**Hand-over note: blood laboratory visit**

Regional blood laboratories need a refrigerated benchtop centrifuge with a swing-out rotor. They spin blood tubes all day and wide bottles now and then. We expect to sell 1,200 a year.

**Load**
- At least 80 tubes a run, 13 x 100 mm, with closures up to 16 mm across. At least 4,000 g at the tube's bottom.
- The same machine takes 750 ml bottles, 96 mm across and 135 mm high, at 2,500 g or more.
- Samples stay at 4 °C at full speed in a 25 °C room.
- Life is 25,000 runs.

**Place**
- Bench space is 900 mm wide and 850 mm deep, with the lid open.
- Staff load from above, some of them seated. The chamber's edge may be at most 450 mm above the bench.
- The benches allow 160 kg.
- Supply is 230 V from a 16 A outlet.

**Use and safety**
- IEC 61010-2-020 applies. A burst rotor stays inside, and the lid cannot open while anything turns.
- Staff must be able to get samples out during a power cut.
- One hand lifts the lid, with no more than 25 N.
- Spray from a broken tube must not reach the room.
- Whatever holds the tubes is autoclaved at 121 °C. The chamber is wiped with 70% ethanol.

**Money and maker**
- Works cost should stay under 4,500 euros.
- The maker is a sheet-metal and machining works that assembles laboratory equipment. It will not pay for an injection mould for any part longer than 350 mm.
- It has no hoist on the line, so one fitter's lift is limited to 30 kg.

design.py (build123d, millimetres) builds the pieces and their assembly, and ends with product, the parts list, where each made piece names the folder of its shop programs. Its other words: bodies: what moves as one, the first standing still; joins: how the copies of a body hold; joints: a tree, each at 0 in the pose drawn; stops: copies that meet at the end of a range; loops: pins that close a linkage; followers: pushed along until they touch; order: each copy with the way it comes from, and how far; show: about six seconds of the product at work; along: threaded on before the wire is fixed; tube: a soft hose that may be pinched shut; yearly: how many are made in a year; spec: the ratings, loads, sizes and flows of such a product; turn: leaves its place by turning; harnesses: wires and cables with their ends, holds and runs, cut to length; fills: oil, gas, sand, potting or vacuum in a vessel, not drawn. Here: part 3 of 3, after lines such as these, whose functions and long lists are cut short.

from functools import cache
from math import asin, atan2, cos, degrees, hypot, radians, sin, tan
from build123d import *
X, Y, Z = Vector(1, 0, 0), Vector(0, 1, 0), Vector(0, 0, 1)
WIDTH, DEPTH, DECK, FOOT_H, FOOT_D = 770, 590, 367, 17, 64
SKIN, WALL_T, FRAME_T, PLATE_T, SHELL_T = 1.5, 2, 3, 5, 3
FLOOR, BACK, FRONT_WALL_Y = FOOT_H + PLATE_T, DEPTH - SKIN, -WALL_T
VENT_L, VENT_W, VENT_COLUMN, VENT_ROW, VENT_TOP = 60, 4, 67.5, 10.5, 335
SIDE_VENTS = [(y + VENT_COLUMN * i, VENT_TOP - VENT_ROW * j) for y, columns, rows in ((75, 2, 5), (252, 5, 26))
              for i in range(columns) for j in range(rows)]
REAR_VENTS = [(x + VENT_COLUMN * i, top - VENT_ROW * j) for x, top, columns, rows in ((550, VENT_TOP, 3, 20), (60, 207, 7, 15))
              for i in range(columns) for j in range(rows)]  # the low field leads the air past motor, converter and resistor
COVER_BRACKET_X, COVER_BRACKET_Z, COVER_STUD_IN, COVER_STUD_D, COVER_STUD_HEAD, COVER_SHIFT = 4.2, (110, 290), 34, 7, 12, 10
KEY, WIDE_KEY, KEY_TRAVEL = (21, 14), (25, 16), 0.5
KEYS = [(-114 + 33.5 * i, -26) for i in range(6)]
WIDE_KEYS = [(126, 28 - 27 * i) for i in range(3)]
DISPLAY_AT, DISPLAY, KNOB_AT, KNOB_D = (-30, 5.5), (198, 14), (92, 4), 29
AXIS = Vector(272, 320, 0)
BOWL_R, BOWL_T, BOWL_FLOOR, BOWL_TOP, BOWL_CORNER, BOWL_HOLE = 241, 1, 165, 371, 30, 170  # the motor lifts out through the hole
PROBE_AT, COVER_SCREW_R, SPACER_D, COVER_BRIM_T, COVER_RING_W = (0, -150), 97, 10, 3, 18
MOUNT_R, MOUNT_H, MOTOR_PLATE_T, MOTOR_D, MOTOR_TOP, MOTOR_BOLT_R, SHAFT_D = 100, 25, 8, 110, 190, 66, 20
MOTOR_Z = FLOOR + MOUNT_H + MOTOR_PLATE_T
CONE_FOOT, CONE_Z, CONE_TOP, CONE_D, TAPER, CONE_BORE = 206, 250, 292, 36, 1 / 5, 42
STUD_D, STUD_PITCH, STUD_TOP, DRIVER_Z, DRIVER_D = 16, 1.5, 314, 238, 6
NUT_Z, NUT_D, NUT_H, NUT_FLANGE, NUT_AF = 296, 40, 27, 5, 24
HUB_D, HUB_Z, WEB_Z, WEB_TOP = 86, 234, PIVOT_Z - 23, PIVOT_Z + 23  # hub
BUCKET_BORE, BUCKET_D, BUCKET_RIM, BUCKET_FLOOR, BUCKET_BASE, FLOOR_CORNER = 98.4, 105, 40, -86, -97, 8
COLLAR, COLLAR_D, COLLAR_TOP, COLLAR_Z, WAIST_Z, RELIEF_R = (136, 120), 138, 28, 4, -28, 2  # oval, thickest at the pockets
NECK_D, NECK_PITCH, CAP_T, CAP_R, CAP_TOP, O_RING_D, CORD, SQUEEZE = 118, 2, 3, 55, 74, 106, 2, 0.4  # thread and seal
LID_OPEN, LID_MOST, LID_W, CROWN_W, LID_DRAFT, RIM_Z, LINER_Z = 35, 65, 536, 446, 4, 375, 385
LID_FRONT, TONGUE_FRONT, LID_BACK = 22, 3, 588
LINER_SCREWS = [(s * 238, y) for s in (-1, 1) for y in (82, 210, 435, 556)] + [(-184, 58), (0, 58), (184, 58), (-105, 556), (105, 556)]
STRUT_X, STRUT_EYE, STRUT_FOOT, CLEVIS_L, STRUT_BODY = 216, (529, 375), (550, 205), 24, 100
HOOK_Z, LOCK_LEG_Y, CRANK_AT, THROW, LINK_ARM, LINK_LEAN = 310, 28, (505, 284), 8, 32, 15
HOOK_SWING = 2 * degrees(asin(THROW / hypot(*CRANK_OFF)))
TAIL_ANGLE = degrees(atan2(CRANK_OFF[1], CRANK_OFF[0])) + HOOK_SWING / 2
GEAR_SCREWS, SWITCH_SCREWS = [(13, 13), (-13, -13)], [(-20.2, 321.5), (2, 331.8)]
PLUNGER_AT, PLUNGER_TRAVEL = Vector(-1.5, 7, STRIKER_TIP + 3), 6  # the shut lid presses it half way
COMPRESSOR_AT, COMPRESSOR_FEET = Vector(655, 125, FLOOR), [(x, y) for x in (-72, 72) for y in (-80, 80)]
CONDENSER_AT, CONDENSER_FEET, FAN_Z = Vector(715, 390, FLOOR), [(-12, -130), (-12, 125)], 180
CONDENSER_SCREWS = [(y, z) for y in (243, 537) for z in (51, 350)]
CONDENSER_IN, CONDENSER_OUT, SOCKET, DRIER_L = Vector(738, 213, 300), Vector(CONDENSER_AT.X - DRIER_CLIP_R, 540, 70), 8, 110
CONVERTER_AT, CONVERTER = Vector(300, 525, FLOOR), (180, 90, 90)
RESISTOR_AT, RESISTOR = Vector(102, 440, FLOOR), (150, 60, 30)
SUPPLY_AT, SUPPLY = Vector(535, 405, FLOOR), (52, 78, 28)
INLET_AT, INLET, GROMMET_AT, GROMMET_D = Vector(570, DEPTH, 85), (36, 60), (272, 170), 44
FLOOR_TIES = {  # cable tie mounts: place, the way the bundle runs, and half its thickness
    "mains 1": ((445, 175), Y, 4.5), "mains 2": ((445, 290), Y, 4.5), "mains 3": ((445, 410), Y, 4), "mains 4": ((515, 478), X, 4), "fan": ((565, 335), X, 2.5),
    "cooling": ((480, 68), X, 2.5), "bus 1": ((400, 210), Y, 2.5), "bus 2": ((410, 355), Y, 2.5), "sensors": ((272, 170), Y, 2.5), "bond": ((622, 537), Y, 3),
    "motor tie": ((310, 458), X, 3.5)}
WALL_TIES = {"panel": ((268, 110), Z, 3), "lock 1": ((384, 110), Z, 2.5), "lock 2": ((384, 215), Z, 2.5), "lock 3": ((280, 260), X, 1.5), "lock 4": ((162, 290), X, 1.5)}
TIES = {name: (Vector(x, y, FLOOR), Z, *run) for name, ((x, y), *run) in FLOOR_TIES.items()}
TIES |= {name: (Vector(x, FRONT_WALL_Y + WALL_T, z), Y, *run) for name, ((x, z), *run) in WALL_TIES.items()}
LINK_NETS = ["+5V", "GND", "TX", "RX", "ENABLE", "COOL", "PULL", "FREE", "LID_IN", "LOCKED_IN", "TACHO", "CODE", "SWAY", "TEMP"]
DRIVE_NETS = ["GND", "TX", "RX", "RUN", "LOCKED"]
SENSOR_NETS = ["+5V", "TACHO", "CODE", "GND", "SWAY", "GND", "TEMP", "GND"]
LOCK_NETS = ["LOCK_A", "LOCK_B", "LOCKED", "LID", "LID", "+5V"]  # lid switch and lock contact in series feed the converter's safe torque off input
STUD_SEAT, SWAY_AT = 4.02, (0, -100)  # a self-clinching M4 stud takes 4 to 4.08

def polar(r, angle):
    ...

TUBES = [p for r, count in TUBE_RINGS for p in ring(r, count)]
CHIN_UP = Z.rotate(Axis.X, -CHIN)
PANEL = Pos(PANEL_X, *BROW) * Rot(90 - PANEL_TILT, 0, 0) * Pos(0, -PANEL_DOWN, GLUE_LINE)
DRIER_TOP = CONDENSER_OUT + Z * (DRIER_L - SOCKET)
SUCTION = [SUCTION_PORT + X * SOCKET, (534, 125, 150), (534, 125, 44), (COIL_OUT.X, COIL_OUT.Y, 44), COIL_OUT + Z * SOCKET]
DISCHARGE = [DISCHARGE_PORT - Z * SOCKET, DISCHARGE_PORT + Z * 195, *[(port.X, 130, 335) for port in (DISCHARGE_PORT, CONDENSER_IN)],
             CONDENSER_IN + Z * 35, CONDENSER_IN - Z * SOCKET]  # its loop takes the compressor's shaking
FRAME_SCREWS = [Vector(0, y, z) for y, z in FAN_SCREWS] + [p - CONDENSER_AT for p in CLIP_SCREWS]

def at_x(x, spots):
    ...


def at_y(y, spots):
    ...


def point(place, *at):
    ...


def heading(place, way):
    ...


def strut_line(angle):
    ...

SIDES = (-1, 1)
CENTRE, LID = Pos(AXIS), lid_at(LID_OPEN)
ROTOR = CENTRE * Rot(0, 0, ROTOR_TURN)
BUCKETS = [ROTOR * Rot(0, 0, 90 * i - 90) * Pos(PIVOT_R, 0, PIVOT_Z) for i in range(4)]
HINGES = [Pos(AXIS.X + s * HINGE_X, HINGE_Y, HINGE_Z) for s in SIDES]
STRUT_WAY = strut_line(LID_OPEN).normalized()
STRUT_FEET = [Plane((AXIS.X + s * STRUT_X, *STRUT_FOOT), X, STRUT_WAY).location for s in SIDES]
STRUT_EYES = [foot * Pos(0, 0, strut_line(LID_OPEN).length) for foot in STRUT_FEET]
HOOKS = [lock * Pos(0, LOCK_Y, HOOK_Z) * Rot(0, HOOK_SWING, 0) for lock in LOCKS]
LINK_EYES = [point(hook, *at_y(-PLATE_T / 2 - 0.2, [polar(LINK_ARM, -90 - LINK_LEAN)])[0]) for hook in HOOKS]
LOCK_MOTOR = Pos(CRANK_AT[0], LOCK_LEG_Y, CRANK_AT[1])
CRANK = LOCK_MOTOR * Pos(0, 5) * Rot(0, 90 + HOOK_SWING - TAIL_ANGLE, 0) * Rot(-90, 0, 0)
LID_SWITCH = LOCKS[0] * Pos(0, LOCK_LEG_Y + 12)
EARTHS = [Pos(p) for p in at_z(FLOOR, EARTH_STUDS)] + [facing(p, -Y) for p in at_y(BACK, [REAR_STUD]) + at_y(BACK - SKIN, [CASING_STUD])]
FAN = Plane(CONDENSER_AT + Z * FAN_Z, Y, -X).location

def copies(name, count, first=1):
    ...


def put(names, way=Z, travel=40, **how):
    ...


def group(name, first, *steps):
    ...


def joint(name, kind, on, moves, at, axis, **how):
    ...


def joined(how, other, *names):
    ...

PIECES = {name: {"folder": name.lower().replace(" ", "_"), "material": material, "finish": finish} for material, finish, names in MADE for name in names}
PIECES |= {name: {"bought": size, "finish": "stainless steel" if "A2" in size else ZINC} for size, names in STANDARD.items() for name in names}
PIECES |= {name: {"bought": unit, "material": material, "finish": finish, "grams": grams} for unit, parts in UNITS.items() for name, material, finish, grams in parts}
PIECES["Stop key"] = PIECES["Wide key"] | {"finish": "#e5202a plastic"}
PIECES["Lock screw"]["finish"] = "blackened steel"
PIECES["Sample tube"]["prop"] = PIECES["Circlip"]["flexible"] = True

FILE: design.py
for name, male, d, pitch, starts, way in [
        ("Bucket", True, NECK_D, NECK_PITCH, [Z * BUCKET_RIM], Z * (COLLAR_TOP + 4 - BUCKET_RIM)),
        ("Bucket cap", False, NECK_D, NECK_PITCH, [Z * (COLLAR_TOP + 2)], Z * (BUCKET_RIM - COLLAR_TOP - 2.5)),
        ("Drive cone", True, STUD_D, STUD_PITCH, [Z * STUD_TOP], Z * (CONE_TOP + 3 - STUD_TOP)),
        ("Rotor nut", False, STUD_D, STUD_PITCH, [Z * 0], Z * NUT_H),
        ("Rubber mount", False, 8, 1.25, [Z * 0], Z * 10), ("Rubber mount", False, 8, 1.25, [Z * MOUNT_H], Z * -10),
        ("Gas spring", True, 6, 1, [Z * 0], Z * 8), ("Clevis", False, 6, 1, [Z * -CLEVIS_L], Z * 12),
        ("Lock motor", False, 4, 0.7, at_y(0, GEAR_SCREWS), Y * -8), ("Condenser", False, 4, 0.7, FRAME_SCREWS, X * 9), ("Cover stud", True, 4, 0.7, [Z * 0], Z * -5),
        ("Condenser", False, 5, 0.8, [Vector(p) - CONDENSER_AT for p in at_x(WIDTH - SKIN, CONDENSER_SCREWS)], X * -12)]:
    PIECES[name].setdefault("threads", []).extend({"male": male, "d": d, "pitch": pitch, "from": list(p), "to": list(Vector(p) + way)} for p in starts)

OUT, LID_UP = heading(PANEL, Z), heading(LID, Z)
KEY_CAPS = copies("Key", 6) + copies("Wide key", 2) + ["Stop key-1"]
KEY_NAMES = [f"{use} key" for use in ("program", "temperature", "ramp", "force", "speed", "time", "start", "cool", "stop")]
TUBE_SETS = [copies("Sample tube", len(TUBES), 1 + len(TUBES) * i) for i in range(4)]
FOUR, TWO = (1, 2, 3, 4), (1, 2)
SHUT, LOCKED, NUT_OFF, CAP_OFF = -LID_OPEN, round(180 - HOOK_SWING), 360 * 13, 360 * 6

ORDER = [
    {"put": ["Base tray-1"]}, put(copies("Standoff", 6) + copies("Earth stud", 4), -Z), put(copies("Earth washer", 4)),
    *[put(copies(name, 6), -Z) for name in ("Foot", "Foot washer", "Foot screw")],
    put(copies("Pillar", 4)), put(copies("Pillar bolt", 4), -Z), put(copies("Rubber mount", 3)), put(copies("Mount washer", 3), -Z), put(copies("Mount screw", 3), -Z),
    put("Motor plate-1"), put(copies("Mount screw", 3, 4)),
    {"group": "motor", "steps": [{"put": ["Motor-1", "Motor shaft-1"]}, put("Drive cone-1", Z, 60), put("Driver pin-1", heading(ROTOR, X), 60)]},
    put("@motor", Z, 150), put(copies("Motor screw", 4)), put("Imbalance switch-1"), put(copies("Sensor screw", 2)),
    put("Compressor-1", Z, 300), put(copies("Compressor screw", 4)), put(["Suction pipe-1", "Service valve-1"], -X, 12),
    group("condenser", "Condenser-1", put("Drier-1"), put(["Fan-1", "Impeller-1"], -X), put(copies("Fan screw", 4), -X)),
    put("@condenser", Z, 300), put(copies("Condenser screw", 2), Z, 12), put("Discharge pipe-1"),
    put(["Converter-1", "Brake resistor-1", "Power supply-1", "Supply board-1"], Z, 300),
    put(copies("Unit screw", 6) + copies("Board screw", 6) + copies("Earth nut", 4) + copies("Tie mount", len(FLOOR_TIES)), Z, 100),
    group("guard", "Guard floor-1", put(["Guard ring-1", *copies("Strut post", 2)])), put("@guard", Z, 250), put(copies("Pillar bolt", 4, 5)),
    put(copies("Bowl spacer", 6), Z, 250),
    group("coil", "Evaporator-1", *[{"put": [name], "path": [-Y * 8, Z * 100]} for name in ("Nipple-1", "Upper evaporator-1")]),
    # the coil is leak tested before it is foamed in; the closed circuit is evacuated and charged through the service valve
    group("bowl", "Bowl-1", put("@coil", -Z, 200), put("Reducer-1"), put("Capillary-1"), {"put": ["Insulation-1"], "in_place": "poured"}),
    put("@bowl", Z, 280), {"put": ["Lagging-1"], "in_place": "wound"}, put(["Drier clip-1", *copies("Pipe clip", 3)], -X, 30), put(copies("Clip screw", 4), -X, 12),
    group("guard top", "Guard top-1", put(copies("Tie rod", 4) + copies("Lock lug", 2), -Z)), put("@guard top", Z, 250), put(copies("Tie rod bolt", 4), -Z),
    put("Temperature sensor-1"), put("Motor cover-1", Z, 220), put("Cover ring-1", Z, 220), put(copies("Bowl washer", 6)), put(copies("Bowl screw", 6)),
    group("casing", "Casing-1", put(copies("Clinch nut", 5), -Y), put([*copies("Clinch nut", 3, 6), "Earth stud-6"], Y), put("Earth washer-6", -Y), put("Earth nut-6", -Y)),
    put("@casing", Z, 380), put(copies("Casing screw", 8), X), put(copies("Casing screw", 4, 9), -X), put("Rim seal-1"),
    group("lock drive", "Lock bracket-2", put(copies("Deck nut", 2, 3), -Z), put("Pivot stud-2", Y), put("Stud screw-2", -Y), put(["Lock motor-1", "Lock motor shaft-1"], -Y),
          put(copies("Lock motor screw", 2), Y), group("crank", "Crank-1", put("Crank pin-1", Y)), put("@crank", Y), put("Set screw-1", heading(CRANK, -X))),
    group("lock side", "Lock bracket-1", put(copies("Deck nut", 2), -Z), put(copies("Switch standoff", 2), -Y), put("Pivot stud-1", Y), put("Stud screw-1", -Y),
          put(["Lid switch-1", "Lid switch plunger-1"], Y), put(copies("Switch screw", 2), Y)),
    group("lock", "Lock link-1", put(copies("Link pin", 2), -Y), put(copies("Hook", 2), Y), put(copies("Link clip", 2), -Z),
          put("@lock drive", -Y), put("@lock side", -Y), put(copies("Stud clip", 2), -X)),
    {"put": ["@lock"], "path": [-Y * 12, -Z * 30, -Y * 90]}, put(copies("Lock screw", 4)),
    group("wall", "Front wall-1", put(copies("Wall nut", 2), CHIN_UP, 10), put(["Grommet-1", *copies("Tie mount", len(WALL_TIES), len(FLOOR_TIES) + 1)], Y)),
    put("@wall", -Y), put(copies("Front wall screw", 6), -Y),
    group("panel frame", "Panel frame-1", put("Panel gasket-1", -OUT), put("Panel foil-1", OUT)),
    group("panel", "Control board-1", put("Display-1", OUT), put(copies("Key switch", 9) + copies("Key stem", 9), OUT),
          put(["Encoder-1", "Encoder shaft-1"], OUT), put([*KEY_CAPS, "Knob-1"], OUT), put("@panel frame", OUT), put(copies("Panel screw", 8), -OUT)),
    *[group(f"fixing {i}", f"Cover bracket-{i}", put(f"Cover nut-{i}", -Y), put(f"Cover stud-{i}", Y)) for i in FOUR],
    group("front", "Front cover-1", *[put(f"@fixing {i}", Y) for i in FOUR], put("@panel", OUT)),
    {"put": ["@front"], "path": [X * COVER_SHIFT, -Y * 60]}, put(copies("Cover screw", 2), -CHIN_UP, 12),
    group("rotor", "Rotor-1", put(copies("Code magnet", 4), -Z), put("Rotor nut-1"), put("Circlip-1")), put("@rotor", Z, 160),
    *[step for i in FOUR for step in (
        group(f"cap {i}", f"Bucket cap-{i}", put(f"Cap gasket-{i}", -Z)),
        group(f"adapter {i}", f"Adapter base-{i}", put(f"Adapter stem-{i}"), put(f"Stem screw-{i}", -Z), put(f"Adapter layer-{i}", Z, 130), put(f"Adapter layer-{i + 4}", Z, 130)),
        group(f"bucket {i}", f"Bucket-{i}", put(f"@adapter {i}", Z, 130), put(TUBE_SETS[i - 1], Z, 130), put(f"@cap {i}")), put(f"@bucket {i}", Z, 200))],
    group("lid", "Lid plate-1", put("Lid ring-1", -LID_UP), put("Lid cap-1", LID_UP), put(copies("Striker", 2) + copies("Strut lug", 2) + copies("Hinge fork", 2), LID_UP, 70), put(copies("Liner nut", len(LINER_SCREWS)), LID_UP),
          put(copies("Hinge block", 2), -Z), put(copies("Hinge pin", 2), -X, 56), put(copies("Hinge clip", 2), LID_UP), put("Lid foam-1", LID_UP),
          put("Lid shell-1", LID_UP, 100), put("Lid liner-1", -LID_UP, 100), put(copies("Liner screw", len(LINER_SCREWS)), -LID_UP), put("Sight glass-1", LID_UP),
          put(copies("Clevis", 2), -STRUT_WAY), put(copies("Clevis pin", 2), -X, 20), put(copies("Clevis clip", 2), -LID_UP),
          put(copies("Gas spring", 2) + copies("Gas spring rod", 2), -STRUT_WAY)),
    put("@lid", STRUT_WAY, 200), put(copies("Hinge screw", 4), -Z),
    *[{"put": [f"Post pin-{i}"], "path": [X * -s * 20, Y * 80]} for i, s in zip(TWO, SIDES)], put(copies("Post clip", 2), Y, 80),
    group("rear", "Rear wall-1", put(["Mains inlet-1", "Earth stud-5"], Y, 60), put("Earth washer-5", -Y), put("Earth nut-5", -Y)),
    put("@rear", Y, 60), put(copies("Rear wall screw", 8), Y),
]


def socket(ref, board="Supply board-1"):
    return {"board": board, "ref": ref}


def terminal(on, by, at, out, row, pitch=6):
    return {"on": f"{on}-1", "by": by, "at": at, "out": out, "row": row, "pitch": pitch}


def earth(i, out):
    return {"on": f"Earth stud-{i}", "by": "ring M4", "at": point(EARTHS[i - 1], 0, 0, 0.5), "out": out, "row": heading(EARTHS[i - 1], Z)}


def wired(nets, start, end, size, amps, first=1):
    """Wires pin by pin, from pin first of start onward."""
    colours = {"L": "brown", "L_COOL": "black", "N": "blue", "PE": "green-yellow", "GND": "black", "+5V": "red", "+12V": "orange"}
    return [[net, f"{start}.{first + i}", f"{end}.{1 + i}", f"{size} {colours.get(net, 'grey')}", amps * (net != "PE")] for i, net in enumerate(nets)]


def harness(name, after, ends, runs, *wires, cover=None):
    holds = {tie: {"tie": f"Tie mount-{i}", "at": p + up * (5 + half), "along": way}
             for i, (tie, (p, up, way, half)) in enumerate(TIES.items(), 1) if any(tie in run for run in runs)}
    runs = [{"via": run, "cover": cover} for run in runs] if cover else runs
    return {"name": name, "after": after, "ends": ends, "holds": holds, "runs": runs, "wires": sum(wires, [])}


def swung(angle):
    return {f"bucket {i}.turn": angle for i in FOUR}


def act(name, joint, start, end, grip, at, hold, by, curve):
    return {"act": name, "joint": joint, "from": start, "to": end, "grip": grip, "at": at, "hold": hold, "by": by, "curve": curve, "source": "worked"}


LID_GRIP = point(LID, 0, TONGUE_FRONT + 1, RIM_Z + 2)
MAINS, HEAVY, MEDIUM, LIGHT, SIGNAL = "2.5 mm2", "1.5 mm2", "1 mm2", "0.75 mm2", "AWG24"
PUSH_IN = {"by": "ferrule", "out": Z}
HARNESSES = [
    harness("Mains", "Earth nut-1",
            {"to drive": socket("J1") | PUSH_IN, "in": socket("J2") | PUSH_IN, "to supply": socket("J3"), "to blower": socket("J4"), "earth": earth(1, -X), "drive earth": earth(3, -Y),
             "inlet": terminal("Mains inlet", "spade 6.3", INLET_AT - Y * 45, -Y, Z, 14), "drive": terminal("Converter", "ferrule", CONVERTER_AT + (90, -25, 50), X, Z),
             "supply": terminal("Power supply", "ferrule", SUPPLY_AT + (-26, -26, 16), -X, Y), "blower": terminal("Fan", "lead", point(FAN, -20, 20, 80), -X, Y, 3)},
            [["to drive", 95, "mains 1"], ["in", 105, "mains 1", 120, "mains 2", 125, "mains 3", 120, "mains 4", 150, "inlet"], ["to supply", 115, "mains 1"],
             ["to blower", 130, "mains 1"], ["mains 2", 125, "supply"], ["mains 2", 150, "fan", 195, "blower"], ["mains 3", 130, "drive"], ["inlet", 130, "earth"],
             ["drive", 110, "drive earth"]],
            wired(["L", "N"], "inlet", "in", MAINS, 11), wired(["PE"], "inlet", "earth", MAINS, 0, 3),
            wired(["L", "N"], "to drive", "drive", HEAVY, 8.5), wired(["PE"], "drive", "drive earth", HEAVY, 0, 3),
            wired(["L", "N"], "to supply", "supply", LIGHT, 0.2), wired(["L", "N"], "to blower", "blower", LIGHT, 0.2)),
    harness("Bond", "Earth nut-1", {"tray": earth(4, Y), "wall": earth(5, -Z), "casing": earth(6, -X)},
            [["tray", 38, "bond", 135, "wall"], ["bond", 190, [640, 568, 45], [705, 578, 90], "casing"]], *[wired(["PE"], "tray", end, HEAVY, 0) for end in ("wall", "casing")]),
    harness("Compressor", "Earth nut-1",
            {"board": socket("J5") | {"keyed": "red housing"}, "earth": earth(2, -X), "unit": terminal("Compressor", "spade 6.3", COMPRESSOR_AT + (-92, -41, 70), -X, -Y, 11)},
            [["board", 110, "cooling", 110, "unit"], ["unit", 110, "earth"]], wired(["L_COOL", "N"], "board", "unit", MEDIUM, 3.4), wired(["PE"], "unit", "earth", MEDIUM, 0, 3)),
    harness("Motor", "Earth nut-1",
            {"drive": terminal("Converter", "ferrule", CONVERTER_AT + (-65, -45, 50), -Y, X), "motor": terminal("Motor", "ferrule", AXIS + (0, 78, MOTOR_Z + 40), Y, X)},
            [["drive", 105, "motor tie", 190, "motor"]], wired(["U", "V", "W", "PE"], "drive", "motor", MEDIUM, 4)),
    harness("Brake", "Earth nut-1",
            {"drive": terminal("Converter", "ferrule", CONVERTER_AT + (-90, -28, 40), -X, Y), "resistor": terminal("Brake resistor", "lead", RESISTOR_AT + (RESISTOR[0] / 2, 0, 14), X, Y)},
            [["drive", 90, "resistor"]], wired(["DC_LINK", "CHOPPER"], "drive", "resistor", LIGHT + " silicone", 3)),
    harness("Bus", "Earth nut-1",
            {"power": socket("J6"), "bus": socket("J7"), "supply": terminal("Power supply", "ferrule", SUPPLY_AT + (-26, 26, 20), -X, Y),
             "drive": terminal("Converter", "JST XH 5", CONVERTER_AT + (60, -45, 50), -Y, X)},
            [["power", 110, "bus 1", 150, "bus 2", 160, [445, 425, 60], "supply"], ["bus", 145, "bus 1"], ["bus 2", 150, "drive"]],
            wired(["+12V", "GND"], "power", "supply", "AWG22", 1.2), wired(DRIVE_NETS, "bus", "drive", SIGNAL, 0.02)),
    harness("Sensors", "Temperature sensor-1",
            {"board": socket("J8"), "speed": terminal("Motor", "JST XH 4", AXIS + (0, -64, MOTOR_Z + 38), -Y, X),
             "sway": terminal("Imbalance switch", "lead", AXIS + SWAY_AT + (0, -10, MOTOR_Z + 9), -Y, X, 2),
             "probe": terminal("Temperature sensor", "lead", AXIS + PROBE_AT + Z * (BOWL_FLOOR - 34), -Z, X, 2)},
            [["board", 65, "sensors", 130, [290, 205, 80], "speed"], ["sensors", 60, "sway"], ["sensors", 125, "probe"]],
            wired(SENSOR_NETS[:4], "board", "speed", SIGNAL, 0.02), wired(SENSOR_NETS[4:6], "board", "sway", SIGNAL, 0.01, 5), wired(SENSOR_NETS[6:], "board", "probe", SIGNAL, 0.01, 7)),
    harness("Panel", "Front wall screw-1", {"board": socket("J9"), "control": socket("J1", "Control board-1")},
            [["board", 100, "panel", 260, [GROMMET_AT[0], -1, GROMMET_AT[1]], [GROMMET_AT[0] + 25, -30, 215], "control"]],
            wired(LINK_NETS, "board", "control", "AWG26", 0.2), cover="braid"),
    harness("Lock", "Front wall screw-1",
            {"board": socket("J10"), "motor": terminal("Lock motor", "JST XH 4", point(LOCK_MOTOR, -19, -11, -8), -X, Z),
             "switch": terminal("Lid switch", "spade 4.8", point(LID_SWITCH, 5, 5, 327), X, Z, 8)},
            [["board", 100, "lock 1", 110, "lock 2", 180, "motor"], ["lock 2", 140, "lock 3", 130, "lock 4", 150, "switch"]],
            wired(LOCK_NETS[:4], "board", "motor", SIGNAL, 0.7), wired(LOCK_NETS[4:], "board", "switch", SIGNAL, 0.01, 5)),
]

product = {
    "name": "Refrigerated benchtop centrifuge with swing-out rotor",
    "yearly": 1200,
    "pieces": PIECES,
    "bodies": {
        "frame": ["Base tray-1"],
        "lid": ["Lid shell-1", "Lid liner-1", "Lid plate-1", "Lid ring-1", "Lid cap-1", "Lid foam-1", "Sight glass-1", *copies("Liner screw", len(LINER_SCREWS)),
                *copies("Liner nut", len(LINER_SCREWS)), *copies("Striker", 2), *copies("Strut lug", 2), *copies("Hinge fork", 2)],
        **{f"strut rod {i}": [f"Gas spring rod-{i}"] for i in TWO},
        **{f"strut tube {i}": [f"Gas spring-{i}", f"Clevis-{i}", f"Clevis pin-{i}", f"Clevis clip-{i}"] for i in TWO},
        "spindle": ["Motor shaft-1", "Drive cone-1", "Driver pin-1"],
        "rotor": ["Rotor-1", "Circlip-1", *copies("Code magnet", 4)],
        "nut": ["Rotor nut-1"],
        **{f"bucket {i}": [f"Bucket-{i}", f"Adapter base-{i}", f"Adapter stem-{i}", f"Stem screw-{i}", f"Adapter layer-{i}", f"Adapter layer-{i + 4}",
                           *TUBE_SETS[i - 1][i == 1:]] for i in FOUR},
        **{f"cap {i}": [f"Bucket cap-{i}", f"Cap gasket-{i}"] for i in FOUR},
        "tube": ["Sample tube-1"],
        "crank": ["Lock motor shaft-1", "Crank-1", "Crank pin-1", "Set screw-1"],
        **{f"hook {i}": [f"Hook-{i}"] for i in TWO},
        "link": ["Lock link-1", *copies("Link pin", 2), *copies("Link clip", 2)],
        "plunger": ["Lid switch plunger-1"],
        "impeller": ["Impeller-1"],
        "knob": ["Knob-1", "Encoder shaft-1"],
        **{name: [cap, stem] for name, cap, stem in zip(KEY_NAMES, KEY_CAPS, copies("Key stem", 9))},
    },
    "joins": [
        *joined("weld", "Guard floor-1", "Guard ring-1", *copies("Strut post", 2)), *joined("weld", "Guard top-1", *copies("Tie rod", 4), *copies("Lock lug", 2)),  # MIG fillets
        *joined("weld", "Lid plate-1", "Lid ring-1", "Lid cap-1", *copies("Striker", 2), *copies("Strut lug", 2), *copies("Hinge fork", 2)),  # TIG fillets
        *joined("solder", "Bowl-1", "Evaporator-1", "Upper evaporator-1"),
        *joined("solder", "Evaporator-1", "Suction pipe-1", "Nipple-1"), *joined("solder", "Upper evaporator-1", "Nipple-1", "Reducer-1"),
        *joined("solder", "Compressor-1", "Suction pipe-1", "Discharge pipe-1", "Service valve-1"),
        *joined("solder", "Condenser-1", "Discharge pipe-1", "Drier-1"),
        *joined("solder", "Capillary-1", "Drier-1", "Reducer-1"),
        *joined("solder", "Control board-1", "Display-1", "Encoder-1", *copies("Key switch", 9)),
        *joined("press", "Base tray-1", *copies("Standoff", 6), *copies("Earth stud", 4)), ["Earth stud-5", "Rear wall-1", "press"],  # self-clinching
        *joined("press", "Casing-1", *copies("Clinch nut", 8), "Earth stud-6"), *joined("press", "Front wall-1", *copies("Wall nut", 2)),
        *joined("press", "Lid plate-1", *copies("Liner nut", len(LINER_SCREWS))),
        *[join for i in FOUR for join in ([f"Cover nut-{i}", f"Cover bracket-{i}", "press"], [f"Deck nut-{i}", f"Lock bracket-{(i + 1) // 2}", "press"])],
        *joined("press", "Lock bracket-1", *copies("Switch standoff", 2)),
        *joined("glue", "Rotor-1", *copies("Code magnet", 4)), ["Circlip-1", "Rotor-1", "snap"],
        *joined("press", "Drive cone-1", "Motor shaft-1", "Driver pin-1"),  # the pin is tight in cone and shaft
        ["Crank pin-1", "Crank-1", "press"], ["Knob-1", "Encoder shaft-1", "press"],
        ["Rim seal-1", "Casing-1", "glue"], ["Rim seal-1", "Bowl-1", "press"],  # it grips the bowl lightly and is bedded in sealant there too
        *[[cap, stem, "press"] for cap, stem in zip(KEY_CAPS, copies("Key stem", 9))],
        *[[f"Cap gasket-{i}", f"Bucket cap-{i}", "press"] for i in FOUR],
        ["Mains inlet-1", "Rear wall-1", "snap"], ["Grommet-1", "Front wall-1", "snap"],
        *joined("glue", "Front cover-1", "Panel frame-1", *copies("Cover bracket", 4)),
        *joined("glue", "Base tray-1", *copies("Tie mount", len(FLOOR_TIES))), *joined("glue", "Front wall-1", *copies("Tie mount", len(WALL_TIES), len(FLOOR_TIES) + 1)),
        ["Insulation-1", "Bowl-1", "overmould"], ["Lagging-1", "Suction pipe-1", "glue"],
        *joined("glue", "Lid plate-1", "Lid shell-1", "Lid foam-1"),
        *joined("glue", "Panel frame-1", "Panel foil-1", "Panel gasket-1"), *joined("glue", "Sight glass-1", "Lid shell-1", "Lid liner-1"), ["Temperature sensor-1", "Bowl-1", "glue"],
        *[join for i in FOUR for join in ([f"Adapter base-{i}", f"Bucket-{i}", "rests"], [f"Adapter layer-{i + 4}", f"Adapter layer-{i}", "rests"],
                                          *joined("rests", f"Adapter base-{i}", f"Adapter layer-{i}", *TUBE_SETS[i - 1][i == 1:]))],
    ],
    "joints": [
        joint("lid", "hinge", "frame", "lid", HINGES[0].position, -X, range=[SHUT, LID_MOST - LID_OPEN], holds_by=["Gas spring-1", "Gas spring rod-1"]),
        *[joint(f"strut foot {i}", "hinge", "frame", f"strut rod {i}", foot.position, X) for i, foot in zip(TWO, STRUT_FEET)],
        # a strut's full length stops the open lid; the 5 mm of its stroke that the shut lid leaves over are not listed
        *[joint(f"strut stroke {i}", "slide", f"strut rod {i}", f"strut tube {i}", point(foot, 0, 0, 110), STRUT_WAY,
                range=[strut_line(a).length - strut_line(LID_OPEN).length for a in (0, LID_MOST)]) for i, foot in zip(TWO, STRUT_FEET)],
        joint("spin", "hinge", "frame", "spindle", AXIS + Z * MOTOR_TOP, Z),
        joint("rotor nut", "screw", "spindle", "nut", AXIS + Z * NUT_Z, Z, pitch=STUD_PITCH, range=[0, NUT_OFF], comes_out=True),
        joint("rotor lift", "slide", "spindle", "rotor", AXIS + Z * CONE_Z, Z, range=[0, STUD_TOP - HUB_Z], comes_out=True),
        # a bucket swings freely, with no stop; its range is what gravity and speed give it
        *[joint(f"bucket {i}", "turn-slide", "rotor", f"bucket {i}", b.position, Z, about=heading(b, -Y), range={"slide": [0, 50], "turn": [0, 90]},
                holds_by="load", comes_out=True) for i, b in zip(FOUR, BUCKETS)],
        *[joint(f"cap {i}", "screw", f"bucket {i}", f"cap {i}", b.position + Z * BUCKET_RIM, Z, pitch=NECK_PITCH, range=[0, CAP_OFF], comes_out=True) for i, b in zip(FOUR, BUCKETS)],
        joint("tube", "slide", "bucket 1", "tube", point(BUCKETS[0], TUBES[0]), Z, range=[0, 100], comes_out=True, lifts_off=True, after={"cap 1": CAP_OFF}),
        joint("lock", "hinge", "frame", "crank", LOCK_MOTOR.position, Y, range=[0, LOCKED], holds_by=["Lock motor-1", "Lock motor shaft-1"]),  # ends at its own end switches
        *[joint(f"hook {i}", "hinge", "frame", f"hook {i}", hook.position, Y) for i, hook in zip(TWO, HOOKS)],
        joint("link", "hinge", "hook 2", "link", LINK_EYES[1], Y),
        joint("lid switch", "slide", "frame", "plunger", point(LID_SWITCH, PLUNGER_AT), -Z, range=[0, PLUNGER_TRAVEL]),
        joint("fan", "hinge", "frame", "impeller", point(FAN, 0, 0, 40), X),
        joint("knob", "hinge", "frame", "knob", point(PANEL, KNOB_AT), OUT),
        *[joint(name, "slide", "frame", name, point(PANEL, p), -OUT, range=[0, KEY_TRAVEL]) for name, p in zip(KEY_NAMES, KEYS + WIDE_KEYS)],
    ],
    "loops": [
        *[{"between": [f"strut tube {i}", "lid"], "at": eye.position, "axis": X} for i, eye in zip(TWO, STRUT_EYES)],
        {"between": ["hook 2", "crank"], "type": "slot", "at": point(CRANK, THROW, 0, 21), "axis": Y, "along": at_y(0, [polar(1, TAIL_ANGLE - HOOK_SWING)])[0]},
        {"between": ["link", "hook 1"], "at": LINK_EYES[0], "axis": Y},
    ],
    # the shut lid lies on the seal's lip, and the hooks set its last 2 mm
    "stops": [{"joint": "lid", "at": SHUT, "between": ["Lid liner-1", "Rim seal-1"]}, {"joint": "tube", "at": 0, "between": ["Sample tube-1", "Adapter base-1"]}],
    "followers": [{"joint": "lid switch", "between": ["Lid switch plunger-1", "Striker-1"], "toward": -1},
                  {"joint": "rotor lift", "between": ["Circlip-1", "Rotor nut-1"], "toward": -1}],
    "fills": [{"in": "Condenser-1", "of": "refrigerant R452A", "litres": 0.35}],
    "order": ORDER,
    "harnesses": HARNESSES,
    "show": [
        {"move": {"spin": 180, **swung(90)}, "seconds": 1.5},
        {"move": {"spin": 360, **swung(0)}, "seconds": 1},
        {"move": {"lid": SHUT}, "seconds": 1},
        {"move": {"lock": LOCKED, "knob": 90, "start key": KEY_TRAVEL}, "seconds": 0.5},
        {"move": {"spin": 1260, "fan": 1080, "start key": 0, **swung(90)}, "seconds": 0.8, "steady": True},
        {"move": {"spin": 1440, **swung(0)}, "seconds": 0.3},
        {"move": {"lock": 0}, "seconds": 0.3},
        {"move": {"lid": LID_MOST - LID_OPEN}, "seconds": 1.2},
    ],
    "spec": {
        "size": [WIDTH, None, None], "grams": 143000, "volts": 230, "watts": 1950, "rpm": 4600, "rcf": 5063, "range_c": [-20, 40],
        "mates": [["Adapter layer-5", "13x100 hole"]],
        # the sample touches these only when a tube breaks
        "wetted": ["Bucket-1", "Bucket cap-1", "Cap gasket-1", "Adapter base-1", "Adapter stem-1", "Adapter layer-5"], "meets": ["water", "ethanol", "autoclave"],
        "loads": [{"joint": "spin", "newton_metres": 5}, {"in": "Evaporator-1", "bar": 25}],
        "flows": [{"of": "refrigerant", "bar": 25, "in": DISCHARGE[0], "out": DISCHARGE[-1], "bore": 4},
                  {"of": "refrigerant", "bar": 25, "in": DRIER_TOP - Z * SOCKET, "out": SUCTION[0], "bore": 1},
                  {"of": "air", "bar": 0, "in": [WIDTH - 4, *SIDE_VENTS[75]], "out": [REAR_VENTS[25][0], BACK - 3, REAR_VENTS[25][1]], "bore": VENT_W}],
        "acts": [
            act("key press", "stop key", 0, KEY_TRAVEL, "Stop key-1", point(PANEL, *WIDE_KEYS[2], 4), "Base tray-1", ["dome of the bought switch"], [[0, 0.5], [0.3, 3], [0.4, 1.8], [0.5, 4]]),
            act("door", "lid", SHUT, LID_MOST - LID_OPEN, "Lid shell-1", LID_GRIP, "Base tray-1", [*copies("Gas spring", 2), "gas pressure"],
                [[SHUT, 7], [0, 2], [LID_MOST - LID_OPEN, -4]]),
            act("rotor fix", "rotor nut", NUT_OFF, 0, "Rotor nut-1", point(ROTOR, 0, NUT_AF / 2, NUT_Z + NUT_H - 6), "Rotor-1", [["Rotor nut-1", "Rotor-1"]],
                [[NUT_OFF, 450], [380, 450], [340, 30], [20, 30], [0, 5000]]),
            act("tube from hole", "tube", 0, 100, "Sample tube-1", point(BUCKETS[0], *TUBES[0], 45), "Bucket-1", [], [[0, 0.15], [100, 0.13]]),
            act("screw cap", "cap 1", CAP_OFF, 0, "Bucket cap-1", point(BUCKETS[0], CAP_R, 0, 48), "Bucket-1", [["Cap gasket-1", "Bucket-1"]], [[CAP_OFF, 20], [72, 30], [0, 3000]]),
            act("bucket hang", "bucket 1.slide", 50, 0, "Bucket-1", point(BUCKETS[0], COLLAR[1] / 2, 0, 18), "Rotor-1", [], [[50, -16], [0, -16]]),
            act("lid latch", "lid", LID_MOST - LID_OPEN, SHUT, "Lid shell-1", LID_GRIP, "Base tray-1", [*copies("Gas spring", 2), ["Lid liner-1", "Rim seal-1"]],
                [[LID_MOST - LID_OPEN, 12], [0, 8], [SHUT + 1, 4], [SHUT, 60]]),
            act("knob detent", "knob", 0, 30, "Knob-1", point(PANEL, KNOB_AT[0] + KNOB_D / 2, KNOB_AT[1], 10), "Base tray-1", ["detent of the bought encoder"], [[0, 5], [7, 15], [15, 5], [22, 15], [30, 5]]),
        ],
    },
}
